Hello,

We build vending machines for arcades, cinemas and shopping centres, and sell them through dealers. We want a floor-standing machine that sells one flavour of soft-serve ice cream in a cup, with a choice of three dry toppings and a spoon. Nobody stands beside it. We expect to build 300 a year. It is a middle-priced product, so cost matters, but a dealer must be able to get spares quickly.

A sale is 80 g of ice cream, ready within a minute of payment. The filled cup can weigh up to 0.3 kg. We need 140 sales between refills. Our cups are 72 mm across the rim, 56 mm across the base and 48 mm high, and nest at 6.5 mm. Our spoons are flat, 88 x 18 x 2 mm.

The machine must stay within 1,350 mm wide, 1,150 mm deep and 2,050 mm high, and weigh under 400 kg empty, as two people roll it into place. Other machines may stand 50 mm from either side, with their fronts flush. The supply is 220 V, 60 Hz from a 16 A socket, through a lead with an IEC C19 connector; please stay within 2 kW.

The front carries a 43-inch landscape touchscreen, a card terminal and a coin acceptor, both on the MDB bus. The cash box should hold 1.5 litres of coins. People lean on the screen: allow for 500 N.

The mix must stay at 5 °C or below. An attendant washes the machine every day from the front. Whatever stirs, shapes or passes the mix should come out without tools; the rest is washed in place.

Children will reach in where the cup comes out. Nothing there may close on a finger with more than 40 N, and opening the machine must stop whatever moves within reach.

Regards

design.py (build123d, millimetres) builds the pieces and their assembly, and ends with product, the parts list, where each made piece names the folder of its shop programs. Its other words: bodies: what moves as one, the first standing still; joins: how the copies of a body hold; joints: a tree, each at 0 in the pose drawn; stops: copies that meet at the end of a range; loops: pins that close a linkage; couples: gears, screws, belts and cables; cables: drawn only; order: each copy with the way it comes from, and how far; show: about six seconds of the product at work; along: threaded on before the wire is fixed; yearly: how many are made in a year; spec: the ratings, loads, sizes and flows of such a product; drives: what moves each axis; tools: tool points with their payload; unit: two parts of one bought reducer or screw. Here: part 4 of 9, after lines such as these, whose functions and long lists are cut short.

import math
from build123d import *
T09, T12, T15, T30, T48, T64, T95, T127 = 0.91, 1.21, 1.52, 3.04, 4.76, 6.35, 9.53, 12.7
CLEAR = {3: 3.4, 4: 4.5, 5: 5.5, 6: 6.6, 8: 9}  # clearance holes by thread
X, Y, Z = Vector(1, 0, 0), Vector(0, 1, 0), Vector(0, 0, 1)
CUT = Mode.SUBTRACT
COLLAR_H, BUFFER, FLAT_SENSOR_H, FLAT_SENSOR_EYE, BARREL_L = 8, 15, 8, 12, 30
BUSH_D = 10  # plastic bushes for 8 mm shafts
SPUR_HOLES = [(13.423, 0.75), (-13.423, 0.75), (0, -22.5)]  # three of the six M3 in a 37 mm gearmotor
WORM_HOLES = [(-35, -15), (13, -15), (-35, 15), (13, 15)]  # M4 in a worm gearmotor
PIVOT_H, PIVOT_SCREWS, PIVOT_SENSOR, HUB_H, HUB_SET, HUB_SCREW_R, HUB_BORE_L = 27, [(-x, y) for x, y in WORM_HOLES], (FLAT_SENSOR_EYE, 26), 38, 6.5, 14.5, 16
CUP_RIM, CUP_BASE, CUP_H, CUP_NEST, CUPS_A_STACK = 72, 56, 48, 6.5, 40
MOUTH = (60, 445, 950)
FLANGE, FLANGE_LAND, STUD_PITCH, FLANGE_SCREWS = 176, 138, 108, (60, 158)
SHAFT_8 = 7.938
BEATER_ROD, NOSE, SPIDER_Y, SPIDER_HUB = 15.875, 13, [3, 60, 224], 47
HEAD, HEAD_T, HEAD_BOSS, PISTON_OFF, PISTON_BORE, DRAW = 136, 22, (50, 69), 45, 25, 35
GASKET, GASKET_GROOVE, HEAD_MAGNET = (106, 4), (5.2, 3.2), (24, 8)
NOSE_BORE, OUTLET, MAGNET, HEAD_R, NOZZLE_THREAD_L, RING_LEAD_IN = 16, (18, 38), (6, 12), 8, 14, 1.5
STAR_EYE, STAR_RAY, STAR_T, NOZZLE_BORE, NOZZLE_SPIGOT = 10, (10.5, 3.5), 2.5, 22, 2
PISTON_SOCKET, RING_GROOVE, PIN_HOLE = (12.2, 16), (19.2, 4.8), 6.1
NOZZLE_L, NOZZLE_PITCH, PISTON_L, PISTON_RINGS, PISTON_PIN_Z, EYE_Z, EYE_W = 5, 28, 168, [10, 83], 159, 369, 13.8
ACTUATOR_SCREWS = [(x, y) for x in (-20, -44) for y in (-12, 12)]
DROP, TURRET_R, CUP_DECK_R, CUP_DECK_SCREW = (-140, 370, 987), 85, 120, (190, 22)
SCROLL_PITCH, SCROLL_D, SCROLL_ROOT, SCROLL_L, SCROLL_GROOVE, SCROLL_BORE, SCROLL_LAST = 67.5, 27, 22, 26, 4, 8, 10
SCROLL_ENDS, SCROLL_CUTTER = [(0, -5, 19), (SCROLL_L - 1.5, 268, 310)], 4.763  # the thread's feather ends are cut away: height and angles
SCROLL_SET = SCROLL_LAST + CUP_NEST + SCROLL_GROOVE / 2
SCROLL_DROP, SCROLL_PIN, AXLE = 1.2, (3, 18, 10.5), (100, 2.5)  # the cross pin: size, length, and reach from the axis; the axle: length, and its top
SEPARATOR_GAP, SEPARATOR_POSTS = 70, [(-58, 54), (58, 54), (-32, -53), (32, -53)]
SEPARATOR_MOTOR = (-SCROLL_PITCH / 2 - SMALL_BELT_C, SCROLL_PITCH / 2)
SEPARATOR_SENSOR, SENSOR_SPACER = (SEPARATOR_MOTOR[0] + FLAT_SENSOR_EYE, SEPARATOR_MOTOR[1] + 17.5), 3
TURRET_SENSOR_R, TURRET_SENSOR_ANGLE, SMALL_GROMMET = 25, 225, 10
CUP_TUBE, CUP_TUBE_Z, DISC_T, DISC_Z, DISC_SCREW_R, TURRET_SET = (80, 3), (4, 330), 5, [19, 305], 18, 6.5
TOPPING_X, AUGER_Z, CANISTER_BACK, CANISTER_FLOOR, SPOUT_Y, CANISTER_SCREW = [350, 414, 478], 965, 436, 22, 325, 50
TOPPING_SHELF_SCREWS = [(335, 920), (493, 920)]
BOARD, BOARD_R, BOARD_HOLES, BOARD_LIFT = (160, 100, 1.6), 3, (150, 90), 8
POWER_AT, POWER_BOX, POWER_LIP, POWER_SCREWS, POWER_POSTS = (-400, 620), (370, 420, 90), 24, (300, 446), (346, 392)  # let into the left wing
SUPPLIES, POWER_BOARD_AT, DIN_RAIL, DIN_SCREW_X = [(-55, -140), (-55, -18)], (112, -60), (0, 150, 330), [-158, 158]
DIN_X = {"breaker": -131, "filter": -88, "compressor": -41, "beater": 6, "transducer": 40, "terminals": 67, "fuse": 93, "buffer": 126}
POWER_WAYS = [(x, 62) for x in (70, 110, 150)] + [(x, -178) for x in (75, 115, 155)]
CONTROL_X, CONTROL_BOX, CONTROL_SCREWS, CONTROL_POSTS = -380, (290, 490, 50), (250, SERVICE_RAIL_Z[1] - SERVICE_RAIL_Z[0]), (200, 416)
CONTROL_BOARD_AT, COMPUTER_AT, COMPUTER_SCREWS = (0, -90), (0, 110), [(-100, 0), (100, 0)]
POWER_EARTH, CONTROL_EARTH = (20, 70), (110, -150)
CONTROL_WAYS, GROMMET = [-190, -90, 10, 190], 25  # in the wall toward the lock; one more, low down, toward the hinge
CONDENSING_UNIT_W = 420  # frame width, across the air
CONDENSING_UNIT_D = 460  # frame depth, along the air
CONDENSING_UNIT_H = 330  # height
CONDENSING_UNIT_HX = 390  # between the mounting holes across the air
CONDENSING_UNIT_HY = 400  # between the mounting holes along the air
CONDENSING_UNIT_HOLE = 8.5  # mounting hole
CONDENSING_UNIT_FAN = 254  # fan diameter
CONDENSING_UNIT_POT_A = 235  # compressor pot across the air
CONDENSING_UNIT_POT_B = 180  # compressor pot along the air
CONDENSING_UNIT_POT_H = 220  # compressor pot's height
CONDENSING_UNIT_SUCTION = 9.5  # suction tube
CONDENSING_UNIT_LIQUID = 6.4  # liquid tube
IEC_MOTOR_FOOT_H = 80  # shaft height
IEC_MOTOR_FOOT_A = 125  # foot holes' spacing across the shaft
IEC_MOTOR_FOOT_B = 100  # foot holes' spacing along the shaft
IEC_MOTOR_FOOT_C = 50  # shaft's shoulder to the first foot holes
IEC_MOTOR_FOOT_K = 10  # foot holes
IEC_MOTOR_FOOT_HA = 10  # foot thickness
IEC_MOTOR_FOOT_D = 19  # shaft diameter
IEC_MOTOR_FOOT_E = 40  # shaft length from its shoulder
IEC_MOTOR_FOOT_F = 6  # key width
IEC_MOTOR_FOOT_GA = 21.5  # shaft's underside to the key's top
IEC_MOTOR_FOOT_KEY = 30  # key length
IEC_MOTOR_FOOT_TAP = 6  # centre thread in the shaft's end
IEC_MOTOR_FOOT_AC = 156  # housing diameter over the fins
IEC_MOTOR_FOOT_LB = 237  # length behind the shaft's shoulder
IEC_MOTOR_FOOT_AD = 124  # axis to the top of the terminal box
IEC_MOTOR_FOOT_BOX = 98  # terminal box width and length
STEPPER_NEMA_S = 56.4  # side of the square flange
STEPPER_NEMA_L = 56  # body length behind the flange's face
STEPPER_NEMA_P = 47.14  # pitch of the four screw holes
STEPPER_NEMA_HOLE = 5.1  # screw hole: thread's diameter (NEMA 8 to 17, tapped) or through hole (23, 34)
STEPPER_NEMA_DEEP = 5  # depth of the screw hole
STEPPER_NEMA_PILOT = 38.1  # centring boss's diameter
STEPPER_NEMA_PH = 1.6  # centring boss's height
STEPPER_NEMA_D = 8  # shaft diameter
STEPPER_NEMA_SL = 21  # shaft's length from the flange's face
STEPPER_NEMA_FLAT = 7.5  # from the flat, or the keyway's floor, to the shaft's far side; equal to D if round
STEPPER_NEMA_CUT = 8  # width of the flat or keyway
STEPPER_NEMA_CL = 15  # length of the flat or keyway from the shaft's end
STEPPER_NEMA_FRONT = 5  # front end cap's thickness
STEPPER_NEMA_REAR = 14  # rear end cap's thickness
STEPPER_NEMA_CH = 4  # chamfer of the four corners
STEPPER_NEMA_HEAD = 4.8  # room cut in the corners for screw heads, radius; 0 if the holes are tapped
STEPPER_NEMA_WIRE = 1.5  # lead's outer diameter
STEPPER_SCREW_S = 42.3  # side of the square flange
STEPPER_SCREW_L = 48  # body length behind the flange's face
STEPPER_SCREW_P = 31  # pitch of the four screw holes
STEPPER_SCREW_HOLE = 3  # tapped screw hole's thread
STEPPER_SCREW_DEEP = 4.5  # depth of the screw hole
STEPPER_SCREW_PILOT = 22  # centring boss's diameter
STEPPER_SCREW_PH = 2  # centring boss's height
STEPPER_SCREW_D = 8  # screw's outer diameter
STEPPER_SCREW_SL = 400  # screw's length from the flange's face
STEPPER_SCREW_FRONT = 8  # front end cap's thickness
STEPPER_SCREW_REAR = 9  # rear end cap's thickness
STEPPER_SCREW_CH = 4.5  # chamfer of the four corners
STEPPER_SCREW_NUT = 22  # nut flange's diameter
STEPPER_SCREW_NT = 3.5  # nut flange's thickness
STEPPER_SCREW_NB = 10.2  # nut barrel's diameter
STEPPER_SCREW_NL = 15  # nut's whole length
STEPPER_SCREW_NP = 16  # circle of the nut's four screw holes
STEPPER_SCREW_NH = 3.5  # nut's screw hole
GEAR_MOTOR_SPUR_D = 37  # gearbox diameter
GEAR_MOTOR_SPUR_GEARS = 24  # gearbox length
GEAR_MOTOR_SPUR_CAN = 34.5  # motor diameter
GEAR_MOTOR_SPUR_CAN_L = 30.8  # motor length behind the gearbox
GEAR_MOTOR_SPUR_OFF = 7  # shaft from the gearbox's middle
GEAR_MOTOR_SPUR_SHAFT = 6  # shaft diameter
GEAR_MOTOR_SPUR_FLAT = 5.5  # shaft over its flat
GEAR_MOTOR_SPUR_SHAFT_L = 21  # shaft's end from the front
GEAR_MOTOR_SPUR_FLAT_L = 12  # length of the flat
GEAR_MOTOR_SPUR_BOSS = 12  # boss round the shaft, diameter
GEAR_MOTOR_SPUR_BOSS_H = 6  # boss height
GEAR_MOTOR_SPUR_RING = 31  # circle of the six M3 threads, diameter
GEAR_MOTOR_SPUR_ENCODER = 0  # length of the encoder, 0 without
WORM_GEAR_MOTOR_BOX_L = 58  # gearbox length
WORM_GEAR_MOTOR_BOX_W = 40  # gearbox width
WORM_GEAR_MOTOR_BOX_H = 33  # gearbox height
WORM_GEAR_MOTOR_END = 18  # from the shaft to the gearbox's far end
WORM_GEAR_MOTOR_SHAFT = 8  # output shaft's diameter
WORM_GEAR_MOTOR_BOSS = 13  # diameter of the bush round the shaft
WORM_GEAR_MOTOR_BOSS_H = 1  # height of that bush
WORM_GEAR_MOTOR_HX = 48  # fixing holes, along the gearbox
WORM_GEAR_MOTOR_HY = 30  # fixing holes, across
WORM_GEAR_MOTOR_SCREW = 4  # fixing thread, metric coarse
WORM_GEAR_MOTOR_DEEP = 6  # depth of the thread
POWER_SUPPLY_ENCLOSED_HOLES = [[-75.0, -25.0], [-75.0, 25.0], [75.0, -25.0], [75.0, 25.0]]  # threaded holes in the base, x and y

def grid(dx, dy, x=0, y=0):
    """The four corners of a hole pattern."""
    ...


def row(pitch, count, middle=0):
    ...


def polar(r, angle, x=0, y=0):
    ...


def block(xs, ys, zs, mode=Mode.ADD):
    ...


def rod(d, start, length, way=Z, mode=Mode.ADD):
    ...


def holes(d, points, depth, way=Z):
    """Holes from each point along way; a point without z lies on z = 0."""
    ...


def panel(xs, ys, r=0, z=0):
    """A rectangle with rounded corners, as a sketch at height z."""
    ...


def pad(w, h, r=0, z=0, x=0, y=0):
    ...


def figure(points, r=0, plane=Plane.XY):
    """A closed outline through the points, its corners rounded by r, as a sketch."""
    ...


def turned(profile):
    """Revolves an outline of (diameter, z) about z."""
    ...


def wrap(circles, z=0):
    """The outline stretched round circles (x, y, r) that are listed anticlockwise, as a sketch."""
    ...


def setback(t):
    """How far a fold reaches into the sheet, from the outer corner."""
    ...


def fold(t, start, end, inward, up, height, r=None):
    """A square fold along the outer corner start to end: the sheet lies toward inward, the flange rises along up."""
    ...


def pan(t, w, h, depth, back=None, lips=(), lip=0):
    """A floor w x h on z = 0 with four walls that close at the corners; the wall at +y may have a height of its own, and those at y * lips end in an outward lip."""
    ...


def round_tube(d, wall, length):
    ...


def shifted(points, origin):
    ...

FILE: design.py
# ---------------------------------------------------------------- dispensing head
def make_head():
    """Seen from the front; the face that seals is z = 0."""
    bore, (wide, deep) = GASKET[0], GASKET_GROOVE
    with BuildPart() as head:
        extrude(pad(HEAD, HEAD, HEAD_R), HEAD_T)
        extrude(pad(HEAD_BOSS[0], HEAD), HEAD_BOSS[1])
        with BuildSketch():
            Circle(bore / 2 + wide)
            Circle(bore / 2, mode=CUT)
        extrude(amount=deep, mode=CUT)
        holes(CLEAR[8], grid(STUD_PITCH, STUD_PITCH), HEAD_T)
        holes(NOSE_BORE, [(0, 0)], NOSE + 1)  # bearing for the beater's nose
        holes(OUTLET[0], [(0, -38)], OUTLET[1])  # way to the piston; the edge that the lower ring passes is rounded by hand
        holes(PISTON_BORE, [(0, -HEAD / 2, PISTON_OFF)], HEAD, Y)
        chamfer(head.faces().sort_by(Axis.Y)[-1].inner_wires().edges(), RING_LEAD_IN)
        holes(4, [(x, -HEAD / 2, z) for x, z in grid(NOZZLE_PITCH, NOZZLE_PITCH, 0, PISTON_OFF)], NOZZLE_THREAD_L, Y)
        holes(MAGNET[0], [(HEAD / 2, *HEAD_MAGNET)], MAGNET[1] + 3, -X)
    return head.part


def make_star_nozzle():
    with BuildPart() as nozzle:
        turned([(STAR_EYE, -NOZZLE_L), (48, -NOZZLE_L), (48, 0), (PISTON_BORE - 0.06, 0), (PISTON_BORE - 0.06, NOZZLE_SPIGOT), (NOZZLE_BORE, NOZZLE_SPIGOT),
                (NOZZLE_BORE, STAR_T - NOZZLE_L), (STAR_EYE, STAR_T - NOZZLE_L)])
        with BuildSketch(Plane.XY.offset(-NOZZLE_L)):
            with PolarLocations(STAR_RAY[0] / 2, 6):
                SlotOverall(*STAR_RAY)
        extrude(amount=STAR_T, mode=CUT)
        holes(CLEAR[4], grid(NOZZLE_PITCH, NOZZLE_PITCH), NOZZLE_L, -Z)
    return nozzle.part


def make_piston():
    """As it shuts, its flat end pushes what lies ahead of it out through the star."""
    d, (root, wide), (socket, deep) = PISTON_BORE - 0.15, RING_GROOVE, PISTON_SOCKET
    grooves = [p for z in PISTON_RINGS for p in ((d, z - wide / 2), (root, z - wide / 2), (root, z + wide / 2), (d, z + wide / 2))]
    with BuildPart() as piston:
        turned([(0, NOZZLE_SPIGOT), (d - 1, NOZZLE_SPIGOT), (d, NOZZLE_SPIGOT + 0.5), *grooves, (d, PISTON_L), (socket, PISTON_L), (socket, PISTON_L - deep), (0, PISTON_L - deep)])
        holes(PIN_HOLE, [(-d, 0, PISTON_PIN_Z)], 2 * d, X)
    return piston.part


def make_actuator_case():
    with BuildPart() as case:
        rod(22, (0, 0, 213), 127)
        rod(28, (26, 0, 275), 65)  # motor
        extrude(wrap([(0, 0, 14), (26, 0, 16)], 340), 18)
        block((-EYE_W / 2, EYE_W / 2), (-8, 8), (358, EYE_Z))
        rod(16, (-EYE_W / 2, 0, EYE_Z), EYE_W, X)
        holes(6.1, [(-EYE_W, 0, EYE_Z)], 2 * EYE_W, X)
        holes(12.1, [(0, 0, 213)], 270 + DRAW - 213)
    return case.part


def make_actuator_rod():
    with BuildPart() as bar:
        rod(12, (0, 0, PISTON_L - 15.5), 270 - PISTON_L + 15.5)
        extrude(Plane.YZ * pad(7.4, 6.1, 3, y=PISTON_PIN_Z), 10, both=True, mode=CUT)
    return bar.part


def make_release_pin():
    """A sprung ball near its tip keeps it in."""
    with BuildPart() as pin:
        turned([(0, -31), (5, -31), (6, -30), (6, 0), (10, 0), (10, 3), (16, 6), (16, 9), (0, 9)])
        with Locations((2.1, 0, -26.2)):
            Sphere(1.5)
    return pin.part


def make_actuator_bracket():
    """One stands on each side of the actuator's eye; they are slid until the end switch trips just as the piston shuts."""
    eye = PISTON_OFF - T30
    with BuildPart() as bracket:
        block((-54, -setback(T30)), (-22, 22), (0, T30))
        fold(T30, (0, -22, 0), (0, 22, 0), -X, Z, eye + 10)
        for s in (-1, 1):
            extrude(figure([(s * 22, 14), (s * 22, eye + 10), (s * 10, eye + 10), (s * 10, 26)], plane=Plane.YZ), T30, dir=-X, mode=CUT)
        with BuildSketch():
            with Locations(*ACTUATOR_SCREWS):
                SlotCenterToCenter(3, CLEAR[5], 90)
        extrude(amount=T30, mode=CUT)
        holes(PIN_HOLE, [(0, 0, eye)], T30, -X)
    return bracket.part


# ---------------------------------------------------------------- cup magazine
def turret_motor_screws():
    return [(-y, x - TURRET_R) for x, y in WORM_HOLES]


def by_turret_sensor(back):
    """A place on the sensor's axis, so far behind its eye."""
    return polar(back, TURRET_SENSOR_ANGLE - 90, *polar(TURRET_SENSOR_R, TURRET_SENSOR_ANGLE, 0, -TURRET_R))


def make_cup_deck():
    back = MOUTH[1] - T30 - DROP[1]
    with BuildPart() as deck:
        with BuildSketch():
            add(panel((-CUP_DECK_R, CUP_DECK_R), (-TURRET_R, back - setback(T30))))
            with Locations((0, -TURRET_R)):
                Circle(CUP_DECK_R)
        extrude(amount=T30)
        fold(T30, (-CUP_DECK_R, back, 0), (CUP_DECK_R, back, 0), -Y, Z, CUP_DECK_SCREW[1] + 11)
        holes(CUP_RIM + 4, [(0, 0)], T30)
        holes(BUSH_D, grid(SCROLL_PITCH, SCROLL_PITCH), T30)
        holes(CLEAR[4], SEPARATOR_POSTS, T30)
        holes(14, [(0, -TURRET_R)], T30)
        holes(CLEAR[4], turret_motor_screws(), T30)
        holes(3, [by_turret_sensor(FLAT_SENSOR_EYE)], T30)
        holes(SMALL_GROMMET, [by_turret_sensor(FLAT_SENSOR_EYE + 24)], T30)
        holes(CLEAR[5], [(x, back, CUP_DECK_SCREW[1]) for x in row(CUP_DECK_SCREW[0], 2)], T30, -Y)
    return deck.part


def separator_motor_screws():
    return [(SEPARATOR_MOTOR[0] - x, SEPARATOR_MOTOR[1] + y) for x, y in SPUR_HOLES]


def make_separator_plate():
    with BuildPart() as plate:
        extrude(figure([(-114, 0), (-44, -61), (70, -61), (70, 62), (-114, 62)], 8), T30)
        holes(CUP_RIM + 5, [(0, 0)], T30)
        holes(BUSH_D, grid(SCROLL_PITCH, SCROLL_PITCH), T30)
        holes(CLEAR[4], SEPARATOR_POSTS, T30)
        holes(12.3, [SEPARATOR_MOTOR], T30)
        holes(CLEAR[3], separator_motor_screws(), T30)
        holes(3, [SEPARATOR_SENSOR], T30)
    return plate.part


def blunted_end(first, last):
    """The cutter's way round a cup screw's root."""
    return Edge.make_circle(SCROLL_ROOT / 2 - 0.2 + SCROLL_CUTTER / 2, start_angle=first, end_angle=last)


def make_cup_screw():
    """Each turn lets the rims down by one cup; the steeper last turn pushes the lowest cup off the stack and drops it."""
    gap = figure([(SCROLL_ROOT / 2, 0), (SCROLL_D / 2 + 1, 0), (SCROLL_D / 2 + 1, SCROLL_GROOVE), (SCROLL_ROOT / 2, SCROLL_GROOVE)], plane=Plane.XZ).face()
    with BuildPart() as screw:
        rod(SCROLL_D, (0, 0, 0), SCROLL_L)
        for lead, turns in ((SCROLL_LAST, (-2, -1)), (CUP_NEST, (0, 1, 2))):
            turn = Solid.sweep(gap, Wire([Edge.make_helix(lead, lead, SCROLL_ROOT / 2)]), is_frenet=True)
            for k in turns:
                add(Pos(0, 0, SCROLL_LAST + k * lead) * turn, mode=CUT)
        for z, first, last in SCROLL_ENDS:
            with BuildSketch(Plane.XY.offset(z)):
                SlotArc(blunted_end(first, last), SCROLL_CUTTER)
            extrude(amount=1.5, mode=CUT)
        holes(SCROLL_BORE, [(0, 0)], SCROLL_L)
        holes(SCROLL_PIN[0], [(SCROLL_PIN[2] - SCROLL_PIN[1] - 1, 0, SCROLL_SET)], SCROLL_D, X)
    return screw.part


def make_screw_axle():
    with BuildPart() as axle:
        rod(SHAFT_8, (0, 0, AXLE[1] - AXLE[0]), AXLE[0])
        holes(SCROLL_PIN[0], [(-SHAFT_8, 0, SCROLL_SET - SCROLL_L - SCROLL_DROP)], 2 * SHAFT_8, X)
    return axle.part


def disc_screws():
    return [polar(DISC_SCREW_R, 90 * k) for k in range(4)]


def make_turret_hub():
    top = DISC_Z[0]
    with BuildPart() as hub:
        turned([(0, 1), (22, 1), (22, top - 6), (46, top - 6), (46, top), (15.9, top), (15.9, top + 4), (0, top + 4)])
        holes(WORM_GEAR_MOTOR_SHAFT, [(0, 0)], HUB_BORE_L)
        holes(4, [(0, 0, TURRET_SET)], 12, Y)
        holes(4, [(*p, top) for p in disc_screws()], 6, -Z)
    return hub.part


def stack_places():
    return [polar(TURRET_R, 45 + 90 * k) for k in range(4)]


def turret_disc():
    extrude(wrap([(*p, CUP_TUBE[0] / 2 + 7) for p in stack_places()]), DISC_T)
    holes(CUP_TUBE[0] + 0.2, stack_places(), DISC_T)


def make_lower_disc():
    with BuildPart() as disc:
        turret_disc()
        holes(16.1, [(0, 0)], DISC_T)
        holes(CLEAR[4], disc_screws(), DISC_T)
    return disc.part


def make_upper_disc():
    with BuildPart() as disc:
        turret_disc()
        holes(72, [(0, 0)], DISC_T)
    return disc.part


def make_cup_tube():
    with BuildPart() as tube:
        round_tube(*CUP_TUBE, CUP_TUBE_Z[1] - CUP_TUBE_Z[0])
    return tube.part


# ---------------------------------------------------------------- toppings
def make_topping_shelf():
    """Its top is z = 0 and its flange lies on y = 0."""
    middle, top, back = TOPPING_X[1], AUGER_Z - CANISTER_FLOOR, MOUTH[1] - T30
    with BuildPart() as shelf:
        block((-98, 98), (-92, -setback(T30)), (-T30, 0))
        fold(T30, (-98, 0, 0), (98, 0, 0), -Y, -Z, 34)
        holes(CLEAR[4], [(x - middle, CANISTER_BACK - CANISTER_SCREW - back) for x in TOPPING_X], T30, -Z)
        holes(CLEAR[5], [(x - middle, 0, z - top) for x, z in TOPPING_SHELF_SCREWS], T30, -Y)
    return shelf.part


def make_canister():
    """Seen from the front: the auger lies along z, from the back wall on z = 0 to the spout."""
    spout = CANISTER_BACK - SPOUT_Y
    with BuildPart() as canister:
        extrude(figure([(-18, -CANISTER_FLOOR), (18, -CANISTER_FLOOR), (30, 40), (30, 250), (-30, 250), (-30, 40)]), 92)
        rod(30, (0, 0, 92), spout - 80)
        rod(22, (0, 0, spout), 48, -Y)
        extrude(figure([(-13, -13), (13, -13), (28, 41), (28, 250), (-28, 250), (-28, 41)], plane=Plane.XY.offset(14)), 76, mode=CUT)
        holes(25, [(0, 0, 14)], spout - 4)
        holes(18, [(0, 0, spout)], 48, -Y)
        holes(14.2, [(0, 0)], 14)
        holes(4, [(0, -CANISTER_FLOOR, CANISTER_SCREW)], 7, Y)
    return canister.part


def make_canister_lid():
    with BuildPart() as lid:
        block((-31.5, 31.5), (238, 253), (-1.5, 93.5))
        block((-30, 30), (238, 250), (0, 92), CUT)
    return lid.part


def make_auger():
    with BuildPart() as auger:
        turned([(0, 0), (14, 0), (14, 14.2), (22, 14.2), (22, 16), (9, 18), (9, 104), (0, 104)])
        flight = Solid.extrude_linear_with_rotation(panel((0, 11.5), (-2.5, 2.5), 0, 17).face(), (0, 0, 0), (0, 0, 84), 1440)
        add(flight)
        with BuildSketch():
            Circle(3.03)
            add(panel((-4, 4), (2.53, 4)), mode=CUT)
        extrude(amount=12.5, mode=CUT)
    return auger.part


# ---------------------------------------------------------------- electrics
def make_board():
    with BuildPart() as board:
        extrude(pad(*BOARD[:2], BOARD_R), BOARD[2])
        holes(3.2, grid(*BOARD_HOLES), BOARD[2])
    return board.part


def make_freezer_board():
    return make_board()


def make_motion_board():
    return make_board()


def supply_screws():
    return [p for middle in SUPPLIES for p in shifted(POWER_SUPPLY_ENCLOSED_HOLES, middle)]


def make_power_box():
    with BuildPart() as box:
        pan(T12, *POWER_BOX, lips=(-1, 1), lip=POWER_LIP)
        holes(CLEAR[5], [(x, y, POWER_BOX[2]) for x, y in grid(*POWER_SCREWS)], T12, -Z)
        holes(CLEAR[4], grid(*POWER_POSTS) + supply_screws() + [POWER_EARTH], T12)
        holes(4.2, grid(*BOARD_HOLES[::-1], *POWER_BOARD_AT), T12)  # clinch standoffs M3
        holes(2.7, [(x, DIN_RAIL[1]) for x in DIN_SCREW_X], T12)
        holes(GROMMET, POWER_WAYS, T12)
    return box.part


def make_control_box():
    wide, _, deep = CONTROL_BOX
    with BuildPart() as box:
        pan(T12, *CONTROL_BOX)
        holes(CLEAR[5], grid(*CONTROL_SCREWS), T12)
        holes(CLEAR[4], grid(*CONTROL_POSTS) + [CONTROL_EARTH], T12)
        holes(4.2, grid(*BOARD_HOLES, *CONTROL_BOARD_AT), T12)  # clinch standoffs M3
        holes(2.7, shifted(COMPUTER_SCREWS, COMPUTER_AT), T12)
        holes(GROMMET, [(-wide / 2, y, deep / 2) for y in CONTROL_WAYS], T12, X)
        holes(GROMMET, [(wide / 2, CONTROL_WAYS[0], deep / 2)], T12, -X)
    return box.part


def box_lid(size, posts):
    with BuildSketch() as lid:
        RectangleRounded(size[0], size[1], 4)
        with Locations((0, size[1] / 2 - 70), (0, 70 - size[1] / 2)):
            with GridLocations(14, 1, 15, 1):
                SlotOverall(50, 4, 90, mode=CUT)
    extrude(lid.sketch, T12)
    holes(CLEAR[4], grid(*posts), T12)


def make_power_lid():
    with BuildPart() as lid:
        box_lid(POWER_BOX, POWER_POSTS)
        extrude(pad(30, 34, 3, 0, DIN_X["breaker"], DIN_RAIL[1]), T12, mode=CUT)  # the breaker is the main switch
    return lid.part


def make_control_lid():
    with BuildPart() as lid:
        box_lid(CONTROL_BOX, CONTROL_POSTS)
    return lid.part


def make_grommet(t=T12, d=GROMMET):
    with BuildPart() as grommet:
        turned([(d - 6, -3), (d - 1, -3), (d + 1.6, -1), (d + 1.6, 0), (d, 0), (d, t), (d + 5, t), (d + 5, t + 2.5), (d - 6, t + 2.5)])
    return grommet.part


def make_din_rail():
    """Top-hat rail 35 x 7.5, EN 60715."""
    half = [(13.5, 0), (13.5, 6.5), (17.5, 6.5), (17.5, 7.5), (12.5, 7.5), (12.5, 1)]
    with BuildPart() as rail:
        extrude(figure(half + [(-y, z) for y, z in half[::-1]], plane=Plane.YZ), DIN_RAIL[2] / 2, both=True)
        holes(4.2, [(x - DIN_RAIL[0], 0) for x in DIN_SCREW_X], 1)
    return rail.part


def make_din_device(wide, high, deep, poles):
    """Switchgear that clips to the rail, with screw terminals on both shoulders."""
    with BuildPart() as device:
        block((-wide / 2, wide / 2), (-high / 2, high / 2), (4, deep - 22))
        block((-wide / 2, wide / 2), (-22, 22), (4, deep))
        block((-wide / 4, wide / 4), (-6, 6), (deep, deep + 5))
        block((-wide / 2, wide / 2), (-17.5, 17.5), (6.5, 7.5), CUT)
        block((-wide / 2, wide / 2), (-15.5, 15.5), (0, 7.5), CUT)
        holes(5, [(x, s * (high / 2 - 8), deep - 22) for x in row(wide / poles, poles) for s in (-1, 1)], 6, -Z)
    return device.part


def make_computer():
    with BuildPart() as computer:
        extrude(pad(216, 100, 4), 1.5)
        extrude(pad(180, 120, 5), 28)
        for y in row(12, 9):  # cooling ribs
            block((-80, 80), (y - 1.5, y + 1.5), (28, 34))
        holes(4, COMPUTER_SCREWS, 1.5)
    return computer.part


# ---------------------------------------------------------------- bought units
def condensing_unit_helper(points, d):
    with BuildPart() as pipe:
        with BuildLine() as path:
            FilletPolyline(*points, radius=12)
        with BuildSketch(Plane(path.line @ 0, z_dir=path.line % 0)):
            Circle(d / 2)
        sweep(path=path.line)
    return pipe.part


def make_condensing_unit_frame():
    low = (Align.CENTER, Align.MIN, Align.MIN)
    front, mid = -CONDENSING_UNIT_D / 2, CONDENSING_UNIT_H / 2 + 10  # the air inlet; the fan's height
    with BuildPart() as frame:
        with Locations((0, front, 18)):  # a folded tray on two feet
            Box(CONDENSING_UNIT_W - 60, CONDENSING_UNIT_D, 2, align=low)
        with Locations((CONDENSING_UNIT_W / 2 - 31, front, 0), (31 - CONDENSING_UNIT_W / 2, front, 0)):
            Box(2, CONDENSING_UNIT_D, 20, align=low)
        with Locations((CONDENSING_UNIT_W / 2 - 16, front, 0), (16 - CONDENSING_UNIT_W / 2, front, 0)):
            Box(32, CONDENSING_UNIT_D, 2, align=low)
        with GridLocations(CONDENSING_UNIT_HX, CONDENSING_UNIT_HY, 2, 2):
            Cylinder(CONDENSING_UNIT_HOLE / 2, 10, mode=Mode.SUBTRACT)
        with Locations((0, front + 8, 20)):  # the condenser's fins
            Box(CONDENSING_UNIT_W - 80, 60, CONDENSING_UNIT_H - 20, align=low)
        with Locations((0, front + 8, mid)):
            with GridLocations(6, 1, int((CONDENSING_UNIT_W - 90) / 6), 1):
                Box(3, 8, CONDENSING_UNIT_H - 30, mode=Mode.SUBTRACT)
        with Locations(*[Location((s * (CONDENSING_UNIT_W / 2 - 40), front + y, z), (90, 0, 0)) for s in (-1, 1) for y in (24, 52) for z in range(55, int(CONDENSING_UNIT_H) - 20, 50)]):
            Torus(12.5, 4.7)  # the tube's return bends
        with Locations((0, front + 68, 20)):  # the fan's shroud
            Box(CONDENSING_UNIT_W - 80, 20, CONDENSING_UNIT_H - 20, align=low)
        with Locations((0, front + 68, 21.5)):
            Box(CONDENSING_UNIT_W - 83, 18.5, CONDENSING_UNIT_H - 23, align=low, mode=Mode.SUBTRACT)
        with Locations(Location((0, front + 100.5, mid), (90, 0, 0))):
            Cylinder(CONDENSING_UNIT_FAN / 2 + 5.5, 28)
            Cylinder(CONDENSING_UNIT_FAN / 2 + 4, 32, mode=Mode.SUBTRACT)
        with Locations(Location((0, front + 116, mid), (0, 45, 0)), Location((0, front + 116, mid), (0, -45, 0))):  # the motor's bracket
            Box(CONDENSING_UNIT_FAN + 10, 3, 14)
        with BuildSketch(Plane((0, front + 116, mid), z_dir=Y)):  # the fan's guard
            for r in range(133, 40, -10):
                Circle(r)
                Circle(r - 2.5, mode=Mode.SUBTRACT)
        extrude(amount=1.5, both=True)
        with Locations(Location((0, front + 137, mid), (90, 0, 0))):  # the fan's motor and shaft
            Cylinder(38, 45)
        with Locations(Location((0, front + 102, mid), (90, 0, 0))):
            Cylinder(3, 30)
    return frame.part


def make_condensing_unit_fan():
    with BuildPart() as fan:
        with PolarLocations(0, 5):
            with Locations(Location((CONDENSING_UNIT_FAN / 4 + 8, 0, 0), (32, 0, 0))):
                Box(CONDENSING_UNIT_FAN / 2 - 16, CONDENSING_UNIT_FAN * 0.2, 1.5)
        Cylinder(CONDENSING_UNIT_FAN / 2, 40, mode=Mode.INTERSECT)
        Cylinder(24, 22)
        Cylinder(3.1, 60, mode=Mode.SUBTRACT)
    return Part() + Location((0, 100 - CONDENSING_UNIT_D / 2, CONDENSING_UNIT_H / 2 + 10), (90, 0, 0)) * fan.part


def make_condensing_unit_compressor():
    with BuildPart() as compressor:
        y = 172 - CONDENSING_UNIT_D / 2 + CONDENSING_UNIT_POT_B / 2
        with BuildSketch(Plane((0, y, 36))):
            Ellipse(CONDENSING_UNIT_POT_A / 2, CONDENSING_UNIT_POT_B / 2)
        extrude(amount=CONDENSING_UNIT_POT_H)
        fillet(compressor.edges().group_by(Axis.Z)[0] + compressor.edges().group_by(Axis.Z)[-1], 0.18 * CONDENSING_UNIT_POT_B)
        with BuildSketch(Plane((0, y, 36 + 0.4 * CONDENSING_UNIT_POT_H))):  # the weld between the two shells
            Ellipse(CONDENSING_UNIT_POT_A / 2 + 3, CONDENSING_UNIT_POT_B / 2 + 3)
        extrude(amount=5)
        with Locations((0, y, 34.5)):  # the foot plate on four rubber feet
            Box(CONDENSING_UNIT_POT_A - 10, CONDENSING_UNIT_POT_B - 10, 3)
        with Locations((0, y, 29)):
            with GridLocations(CONDENSING_UNIT_POT_A - 32, CONDENSING_UNIT_POT_B - 32, 2, 2):
                Cylinder(10, 18)
        with Locations((0, y + CONDENSING_UNIT_POT_B / 2 + 6, 36 + 0.62 * CONDENSING_UNIT_POT_H)):  # the terminal box
            Box(62, 40, 56)
        fillet(compressor.faces().sort_by(Axis.Y)[-1].edges(), 4)
    return compressor.part


def make_condensing_unit_pipes():
    side, pot, back = CONDENSING_UNIT_W / 2 - 13, 172 - CONDENSING_UNIT_D / 2 + CONDENSING_UNIT_POT_B / 2, CONDENSING_UNIT_D / 2
    with BuildPart() as pipes:
        add(condensing_unit_helper([(-CONDENSING_UNIT_POT_A / 2, pot, 134), (-side, pot, 134), (-side, 38 - CONDENSING_UNIT_D / 2, 134), (40 - CONDENSING_UNIT_W / 2, 38 - CONDENSING_UNIT_D / 2, 134)], CONDENSING_UNIT_LIQUID))  # hot gas to the condenser
        add(condensing_unit_helper([(40 - CONDENSING_UNIT_W / 2, 38 - CONDENSING_UNIT_D / 2, 80), (-side, 38 - CONDENSING_UNIT_D / 2, 80), (-side, back, 80)], CONDENSING_UNIT_LIQUID))  # liquid out, through the drier
        with Locations(Location((-side, pot - 20, 80), (90, 0, 0))):
            Cylinder(10, 90)
        add(condensing_unit_helper([(CONDENSING_UNIT_POT_A / 2, pot, 140), (side, pot, 140), (side, back, 140)], CONDENSING_UNIT_SUCTION))  # suction in
    return pipes.part


def iec_motor_foot_helper(part):
    return part.moved(Plane(origin=(0, 0, IEC_MOTOR_FOOT_H), x_dir=(0, 1, 0), z_dir=(1, 0, 0)).location)  # drawn upright, then laid on its feet

def make_iec_motor_foot_housing():
    front, back = -0.14 * IEC_MOTOR_FOOT_AC, -IEC_MOTOR_FOOT_LB + 0.4 * IEC_MOTOR_FOOT_AC  # the finned part
    with BuildPart() as housing:
        with Locations((0, 0, front)):
            Cylinder(IEC_MOTOR_FOOT_AC * 0.44, front - back, align=(Align.CENTER, Align.CENTER, Align.MAX))
            Cylinder(IEC_MOTOR_FOOT_AC * 0.48, IEC_MOTOR_FOOT_AC * 0.12, align=(Align.CENTER, Align.CENTER, Align.MAX))  # front shield
            Cylinder(IEC_MOTOR_FOOT_AC * 0.46, IEC_MOTOR_FOOT_AC * 0.09, align=(Align.CENTER, Align.CENTER, Align.MIN))
            Cylinder(IEC_MOTOR_FOOT_AC * 0.2, -front - 1, align=(Align.CENTER, Align.CENTER, Align.MIN))  # bearing seat
        long = IEC_MOTOR_FOOT_B + 3 * IEC_MOTOR_FOOT_K
        with Locations((0, -IEC_MOTOR_FOOT_H, -IEC_MOTOR_FOOT_C - IEC_MOTOR_FOOT_B / 2)):
            with Locations((IEC_MOTOR_FOOT_A / 2 + 1.4 * IEC_MOTOR_FOOT_K, 0, 0)):
                Box(IEC_MOTOR_FOOT_A / 2 + 1.4 * IEC_MOTOR_FOOT_K - 0.26 * IEC_MOTOR_FOOT_AC, IEC_MOTOR_FOOT_HA, long, align=(Align.MAX, Align.MIN, Align.CENTER))  # feet
            with Locations((-IEC_MOTOR_FOOT_A / 2 - 1.4 * IEC_MOTOR_FOOT_K, 0, 0)):
                Box(IEC_MOTOR_FOOT_A / 2 + 1.4 * IEC_MOTOR_FOOT_K - 0.26 * IEC_MOTOR_FOOT_AC, IEC_MOTOR_FOOT_HA, long, align=(Align.MIN, Align.MIN, Align.CENTER))
            with Locations((0.3 * IEC_MOTOR_FOOT_AC, 0, 0), (-0.3 * IEC_MOTOR_FOOT_AC, 0, 0)):
                Box(0.08 * IEC_MOTOR_FOOT_AC, IEC_MOTOR_FOOT_H - 0.25 * IEC_MOTOR_FOOT_AC, long, align=(Align.CENTER, Align.MIN, Align.CENTER))
        with Locations(*[Location((x, -IEC_MOTOR_FOOT_H, z), (90, 0, 0)) for x in (-IEC_MOTOR_FOOT_A / 2, IEC_MOTOR_FOOT_A / 2) for z in (-IEC_MOTOR_FOOT_C, -IEC_MOTOR_FOOT_C - IEC_MOTOR_FOOT_B)]):
            Cylinder(IEC_MOTOR_FOOT_K / 2, 3 * IEC_MOTOR_FOOT_HA, mode=Mode.SUBTRACT)
        with Locations((0, IEC_MOTOR_FOOT_AD - 1, front - IEC_MOTOR_FOOT_BOX * 0.62)):
            Box(IEC_MOTOR_FOOT_BOX, IEC_MOTOR_FOOT_AD - IEC_MOTOR_FOOT_AC * 0.4, IEC_MOTOR_FOOT_BOX, align=(Align.CENTER, Align.MAX, Align.CENTER))  # terminal box
        with Locations((0, IEC_MOTOR_FOOT_AD - 4, front - IEC_MOTOR_FOOT_BOX * 0.62)):
            Box(IEC_MOTOR_FOOT_BOX + 4, 8, IEC_MOTOR_FOOT_BOX + 4)  # its lid
            with GridLocations(IEC_MOTOR_FOOT_BOX - 10, 0.1, 2, 1):
                with Locations((0, 4, IEC_MOTOR_FOOT_BOX / 2 - 5), (0, 4, 5 - IEC_MOTOR_FOOT_BOX / 2)):
                    Box(6, 2, 6, mode=Mode.SUBTRACT)  # screws, sunk
        with Locations(Location((IEC_MOTOR_FOOT_BOX / 2, (IEC_MOTOR_FOOT_AD + IEC_MOTOR_FOOT_AC / 2) / 2 - 4, front - IEC_MOTOR_FOOT_BOX * 0.62), (0, 90, 0))):
            Cylinder(IEC_MOTOR_FOOT_AD * 0.08, 6)  # cable entry, plugged
        Cylinder(IEC_MOTOR_FOOT_D / 2 + 0.1, 3 * IEC_MOTOR_FOOT_LB, mode=Mode.SUBTRACT)
        with Locations((0, 0, (front + back) / 2)):
            Cylinder(0.22 * IEC_MOTOR_FOOT_AC + 0.5, (front - back) / 2 + 6, mode=Mode.SUBTRACT)  # the rotor's room
        with BuildSketch(Plane.XY.offset(front)):
            with PolarLocations(IEC_MOTOR_FOOT_AC * 0.45, 36):
                Rectangle(IEC_MOTOR_FOOT_AC * 0.1, IEC_MOTOR_FOOT_AC * 0.018)
        extrude(amount=back - front)  # cooling fins
    return iec_motor_foot_helper(housing.part)


def make_iec_motor_foot_cowl():
    with BuildPart() as cowl:
        with Locations((0, 0, -IEC_MOTOR_FOOT_LB)):
            Cylinder(IEC_MOTOR_FOOT_AC / 2, IEC_MOTOR_FOOT_AC * 0.4, align=(Align.CENTER, Align.CENTER, Align.MIN))
        fillet(cowl.edges().group_by(Axis.Z)[0], IEC_MOTOR_FOOT_AC * 0.05)
        with Locations((0, 0, 3 - IEC_MOTOR_FOOT_LB)):
            Cylinder(IEC_MOTOR_FOOT_AC * 0.47, IEC_MOTOR_FOOT_AC, align=(Align.CENTER, Align.CENTER, Align.MIN), mode=Mode.SUBTRACT)
        with BuildSketch(Plane.XY.offset(-IEC_MOTOR_FOOT_LB)):
            for k in (0.36, 0.3, 0.24, 0.18, 0.12):
                Circle(IEC_MOTOR_FOOT_AC * (k + 0.018))
                Circle(IEC_MOTOR_FOOT_AC * (k - 0.018), mode=Mode.SUBTRACT)
            with PolarLocations(0, 3):
                Rectangle(IEC_MOTOR_FOOT_AC, IEC_MOTOR_FOOT_AC * 0.04, mode=Mode.SUBTRACT)  # spokes
        extrude(amount=4, mode=Mode.SUBTRACT)  # air grille
    return iec_motor_foot_helper(cowl.part)


def make_iec_motor_foot_shaft():
    with BuildPart() as shaft:
        with Locations((0, 0, IEC_MOTOR_FOOT_E)):
            Cylinder(IEC_MOTOR_FOOT_D / 2, IEC_MOTOR_FOOT_E + IEC_MOTOR_FOOT_LB - 0.1 * IEC_MOTOR_FOOT_AC, align=(Align.CENTER, Align.CENTER, Align.MAX))
        chamfer(shaft.edges().group_by(Axis.Z)[-1], IEC_MOTOR_FOOT_D * 0.05)
        with Locations((0, IEC_MOTOR_FOOT_GA - IEC_MOTOR_FOOT_D / 2, IEC_MOTOR_FOOT_E / 2)):
            Box(IEC_MOTOR_FOOT_F, IEC_MOTOR_FOOT_D / 2, IEC_MOTOR_FOOT_KEY, align=(Align.CENTER, Align.MAX, Align.CENTER))  # key
        with Locations((0, 0, IEC_MOTOR_FOOT_E)):
            Cylinder(IEC_MOTOR_FOOT_TAP / 2, 4 * IEC_MOTOR_FOOT_TAP, mode=Mode.SUBTRACT)
        with Locations((0, 0, 0.13 * IEC_MOTOR_FOOT_AC - IEC_MOTOR_FOOT_LB / 2)):
            Cylinder(0.22 * IEC_MOTOR_FOOT_AC, IEC_MOTOR_FOOT_LB / 2 - 0.27 * IEC_MOTOR_FOOT_AC)  # rotor
        with Locations((0, 0, -IEC_MOTOR_FOOT_LB + 0.2 * IEC_MOTOR_FOOT_AC)):
            Cylinder(IEC_MOTOR_FOOT_AC * 0.1, IEC_MOTOR_FOOT_AC * 0.16)  # fan
            with PolarLocations(IEC_MOTOR_FOOT_AC * 0.22, 7):
                Box(IEC_MOTOR_FOOT_AC * 0.28, 3, IEC_MOTOR_FOOT_AC * 0.16)
    return iec_motor_foot_helper(shaft.part)


def stepper_nema_helper(top, tall):
    """A length of the body behind the flange, with room for the screw heads."""
    with BuildPart() as block:
        with Locations((0, 0, top - tall / 2)):
            Box(STEPPER_NEMA_S, STEPPER_NEMA_S, tall)
        chamfer(block.edges().filter_by(Axis.Z), STEPPER_NEMA_CH)
        if STEPPER_NEMA_HEAD:
            for a in (45, 135, 225, 315):
                with Locations(Location((0, 0, 0), (0, 0, a)) * Location((STEPPER_NEMA_P * 0.7071, 0, top - tall / 2))):
                    Cylinder(STEPPER_NEMA_HEAD, tall, mode=Mode.SUBTRACT)
                    Box(STEPPER_NEMA_S, 2 * STEPPER_NEMA_HEAD, tall, align=(Align.MIN, Align.CENTER, Align.CENTER), mode=Mode.SUBTRACT)
    return block.part


def make_stepper_nema_caps():
    with BuildPart() as caps:
        with Locations((0, 0, -STEPPER_NEMA_FRONT / 2)):
            Box(STEPPER_NEMA_S, STEPPER_NEMA_S, STEPPER_NEMA_FRONT)
        chamfer(caps.edges().filter_by(Axis.Z), STEPPER_NEMA_CH)
        with Locations((0, 0, STEPPER_NEMA_PH / 2)):
            Cylinder(STEPPER_NEMA_PILOT / 2, STEPPER_NEMA_PH)
        with Locations((0, 0, STEPPER_NEMA_PH)):
            Hole(STEPPER_NEMA_D / 2 + 0.1, STEPPER_NEMA_PH + STEPPER_NEMA_FRONT - 1)
            CounterBoreHole(STEPPER_NEMA_D / 2 + 0.1, STEPPER_NEMA_D * 0.9, 0.6, STEPPER_NEMA_PH + 1)  # shallow recess in front of the bearing
        with Locations(*[(x, y, 0) for x in (-STEPPER_NEMA_P / 2, STEPPER_NEMA_P / 2) for y in (-STEPPER_NEMA_P / 2, STEPPER_NEMA_P / 2)]):
            Hole(STEPPER_NEMA_HOLE / 2, STEPPER_NEMA_DEEP)
        add(stepper_nema_helper(STEPPER_NEMA_REAR - STEPPER_NEMA_L, STEPPER_NEMA_REAR))
        with Locations((0, -STEPPER_NEMA_S / 2, STEPPER_NEMA_REAR * 0.6 - STEPPER_NEMA_L)):
            Box(4 * STEPPER_NEMA_WIRE + 1.5, 4, STEPPER_NEMA_WIRE + 1.5, mode=Mode.SUBTRACT)  # where the leads come out
        if not STEPPER_NEMA_HEAD:
            with Locations(*[(x, y, -STEPPER_NEMA_L + 0.6) for x in (-STEPPER_NEMA_P / 2, STEPPER_NEMA_P / 2) for y in (-STEPPER_NEMA_P / 2, STEPPER_NEMA_P / 2)]):
                Cylinder((STEPPER_NEMA_S - STEPPER_NEMA_P) / 4, 1.2, mode=Mode.SUBTRACT)  # the case screws' heads lie in these
    return caps.part


def make_stepper_nema_stator():
    return stepper_nema_helper(-STEPPER_NEMA_FRONT, STEPPER_NEMA_L - STEPPER_NEMA_FRONT - STEPPER_NEMA_REAR)


def make_stepper_nema_shaft():
    low = 1.2 - STEPPER_NEMA_FRONT
    with BuildPart() as shaft:
        with Locations((0, 0, (STEPPER_NEMA_SL + low) / 2)):
            Cylinder(STEPPER_NEMA_D / 2, STEPPER_NEMA_SL - low)
        chamfer(shaft.edges().group_by(Axis.Z)[-1], 0.06 * STEPPER_NEMA_D)
        if STEPPER_NEMA_FLAT < STEPPER_NEMA_D:
            with Locations((0, STEPPER_NEMA_FLAT - STEPPER_NEMA_D / 2, STEPPER_NEMA_SL - STEPPER_NEMA_CL / 2)):
                Box(STEPPER_NEMA_CUT, STEPPER_NEMA_D, STEPPER_NEMA_CL, align=(Align.CENTER, Align.MIN, Align.CENTER), mode=Mode.SUBTRACT)
    return shaft.part


def make_stepper_screw_caps():
    with BuildPart() as caps:
        with Locations((0, 0, -STEPPER_SCREW_FRONT / 2)):
            Box(STEPPER_SCREW_S, STEPPER_SCREW_S, STEPPER_SCREW_FRONT)
        with Locations((0, 0, STEPPER_SCREW_REAR / 2 - STEPPER_SCREW_L)):
            Box(STEPPER_SCREW_S, STEPPER_SCREW_S, STEPPER_SCREW_REAR)
        chamfer(caps.edges().filter_by(Axis.Z), STEPPER_SCREW_CH)
        with Locations((0, 0, STEPPER_SCREW_PH / 2)):
            Cylinder(STEPPER_SCREW_PILOT / 2, STEPPER_SCREW_PH)
        with Locations((0, 0, STEPPER_SCREW_PH)):
            Hole(STEPPER_SCREW_D / 2 + 0.1, STEPPER_SCREW_PH + STEPPER_SCREW_FRONT - 1)
        with Locations(*[(x, y, 0) for x in (-STEPPER_SCREW_P / 2, STEPPER_SCREW_P / 2) for y in (-STEPPER_SCREW_P / 2, STEPPER_SCREW_P / 2)]):
            Hole(STEPPER_SCREW_HOLE / 2, STEPPER_SCREW_DEEP)
        with Locations(*[(x, y, -STEPPER_SCREW_L + 0.6) for x in (-STEPPER_SCREW_P / 2, STEPPER_SCREW_P / 2) for y in (-STEPPER_SCREW_P / 2, STEPPER_SCREW_P / 2)]):
            Cylinder((STEPPER_SCREW_S - STEPPER_SCREW_P) / 4, 1.2, mode=Mode.SUBTRACT)  # the case screws' heads lie in these
        with Locations((0, -STEPPER_SCREW_S / 2, STEPPER_SCREW_REAR * 0.6 - STEPPER_SCREW_L)):
            Box(16, 12, 5, mode=Mode.SUBTRACT)  # socket for the leads' plug
        with Locations(*[Location((2 * k - 5, -STEPPER_SCREW_S / 2 + 3.5, STEPPER_SCREW_REAR * 0.6 - STEPPER_SCREW_L), (90, 0, 0)) for k in range(6)]):
            Cylinder(0.3, 5.5)  # its six pins
    return caps.part


def make_stepper_screw_stator():
    with BuildPart() as stator:
        with Locations((0, 0, (STEPPER_SCREW_REAR - STEPPER_SCREW_L - STEPPER_SCREW_FRONT) / 2)):
            Box(STEPPER_SCREW_S, STEPPER_SCREW_S, STEPPER_SCREW_L - STEPPER_SCREW_FRONT - STEPPER_SCREW_REAR)
        chamfer(stator.edges().filter_by(Axis.Z), STEPPER_SCREW_CH)
    return stator.part


def make_stepper_screw_screw():
    low = 1.2 - STEPPER_SCREW_FRONT
    with BuildPart() as screw:
        with Locations((0, 0, (STEPPER_SCREW_SL + low) / 2)):
            Cylinder(STEPPER_SCREW_D / 2, STEPPER_SCREW_SL - low)
        chamfer(screw.edges().group_by(Axis.Z)[-1], 0.8)
    return screw.part


def make_stepper_screw_nut():
    mid = (STEPPER_SCREW_SL + STEPPER_SCREW_PH) / 2
    with BuildPart() as nut:
        with Locations((0, 0, mid)):
            Cylinder(STEPPER_SCREW_NB / 2, STEPPER_SCREW_NL)
        with Locations((0, 0, mid + STEPPER_SCREW_NL / 2 - 1.5 - STEPPER_SCREW_NT / 2)):
            Cylinder(STEPPER_SCREW_NUT / 2, STEPPER_SCREW_NT)
            with PolarLocations(STEPPER_SCREW_NP / 2, 4):
                Cylinder(STEPPER_SCREW_NH / 2, STEPPER_SCREW_NT, mode=Mode.SUBTRACT)
        with Locations((0, 0, mid)):
            Cylinder(STEPPER_SCREW_D / 2 + 0.05, STEPPER_SCREW_NL, mode=Mode.SUBTRACT)
    return nut.part


def make_gear_motor_spur_motor():
    end = -GEAR_MOTOR_SPUR_GEARS - GEAR_MOTOR_SPUR_CAN_L
    top = Align.CENTER, Align.CENTER, Align.MAX
    with BuildPart() as motor:
        with Locations((0, -GEAR_MOTOR_SPUR_OFF, 0)):
            Cylinder(GEAR_MOTOR_SPUR_D / 2, 3, align=top)  # front plate
            Cylinder(GEAR_MOTOR_SPUR_D / 2 - 0.3, GEAR_MOTOR_SPUR_GEARS, align=top)
            with Locations((0, 0, 1 - GEAR_MOTOR_SPUR_GEARS)):
                Cylinder(GEAR_MOTOR_SPUR_D / 2, 1, align=top)
            with Locations((0, 0, -GEAR_MOTOR_SPUR_GEARS)):
                Cylinder(GEAR_MOTOR_SPUR_CAN / 2, GEAR_MOTOR_SPUR_CAN_L, align=top)
            with PolarLocations(GEAR_MOTOR_SPUR_RING / 2, 6, 30):
                Cylinder(1.5, 6, mode=Mode.SUBTRACT)
        fillet(motor.edges().filter_by(GeomType.CIRCLE).group_by(Axis.Z)[0], 2)
        Cylinder(GEAR_MOTOR_SPUR_BOSS / 2, GEAR_MOTOR_SPUR_BOSS_H, align=(Align.CENTER, Align.CENTER, Align.MIN))
        Cylinder(GEAR_MOTOR_SPUR_SHAFT / 2 + 0.03, 2 * GEAR_MOTOR_SPUR_BOSS_H, mode=Mode.SUBTRACT)
        with Locations((0, -GEAR_MOTOR_SPUR_OFF, end)):
            Cylinder(5, 2.5, align=top)  # rear bearing
        with Locations((-11, -GEAR_MOTOR_SPUR_OFF, end), (11, -GEAR_MOTOR_SPUR_OFF, end)):
            Box(0.5, 3, 6, align=top)  # terminals
        if GEAR_MOTOR_SPUR_ENCODER:
            with Locations((0, -GEAR_MOTOR_SPUR_OFF, end - 2.5)):
                Cylinder(GEAR_MOTOR_SPUR_CAN / 2 - 1, 1.6, align=top)  # its board, on the rear bearing and terminals
                Cylinder(7, GEAR_MOTOR_SPUR_ENCODER - 2.5, align=top)  # magnet on the motor's rear shaft
                with Locations((0, -11, 0)):
                    Box(15, 6, 7, align=top)  # plug for six wires
    return motor.part


def make_gear_motor_spur_shaft():
    with BuildPart() as shaft:
        with Locations((0, 0, -GEAR_MOTOR_SPUR_BOSS_H + 0.1)):
            Cylinder(GEAR_MOTOR_SPUR_SHAFT / 2, GEAR_MOTOR_SPUR_SHAFT_L + GEAR_MOTOR_SPUR_BOSS_H - 0.1, align=(Align.CENTER, Align.CENTER, Align.MIN))
        chamfer(shaft.edges().group_by(Axis.Z)[-1], 0.5)
        with Locations((0, GEAR_MOTOR_SPUR_FLAT - GEAR_MOTOR_SPUR_SHAFT / 2, GEAR_MOTOR_SPUR_SHAFT_L - GEAR_MOTOR_SPUR_FLAT_L)):
            Box(GEAR_MOTOR_SPUR_SHAFT, GEAR_MOTOR_SPUR_SHAFT, GEAR_MOTOR_SPUR_FLAT_L, align=(Align.CENTER, Align.MIN, Align.MIN), mode=Mode.SUBTRACT)
    return shaft.part


def make_worm_gear_motor_gearbox():
    mid = WORM_GEAR_MOTOR_END - WORM_GEAR_MOTOR_BOX_L / 2
    with BuildPart() as gearbox:
        with Locations((mid, 0, -WORM_GEAR_MOTOR_BOX_H / 2)):
            Box(WORM_GEAR_MOTOR_BOX_L, WORM_GEAR_MOTOR_BOX_W, WORM_GEAR_MOTOR_BOX_H)
        fillet(gearbox.edges().filter_by(Axis.Z), 3)
        with BuildSketch(Plane.XY.offset(-2)):
            with Locations((mid, 0)):
                RectangleRounded(WORM_GEAR_MOTOR_BOX_L, WORM_GEAR_MOTOR_BOX_W, 3)
                RectangleRounded(WORM_GEAR_MOTOR_BOX_L - 0.8, WORM_GEAR_MOTOR_BOX_W - 0.8, 2.6, mode=Mode.SUBTRACT)
        extrude(amount=-0.4, mode=Mode.SUBTRACT)  # the joint under the cover plate
        with Locations((0, 0, WORM_GEAR_MOTOR_BOSS_H / 2)):
            Cylinder(WORM_GEAR_MOTOR_BOSS / 2, WORM_GEAR_MOTOR_BOSS_H)
        with Locations((0, 0, -WORM_GEAR_MOTOR_BOX_H / 2)):
            Cylinder(WORM_GEAR_MOTOR_SHAFT / 2 + 0.05, 2 * WORM_GEAR_MOTOR_BOX_H, mode=Mode.SUBTRACT)
        with Locations(*[(mid + x * WORM_GEAR_MOTOR_HX / 2, y * WORM_GEAR_MOTOR_HY / 2, -WORM_GEAR_MOTOR_DEEP / 2) for x in (-1, 1) for y in (-1, 1)]):
            Cylinder(WORM_GEAR_MOTOR_SCREW / 2, WORM_GEAR_MOTOR_DEEP, mode=Mode.SUBTRACT)
    return gearbox.part
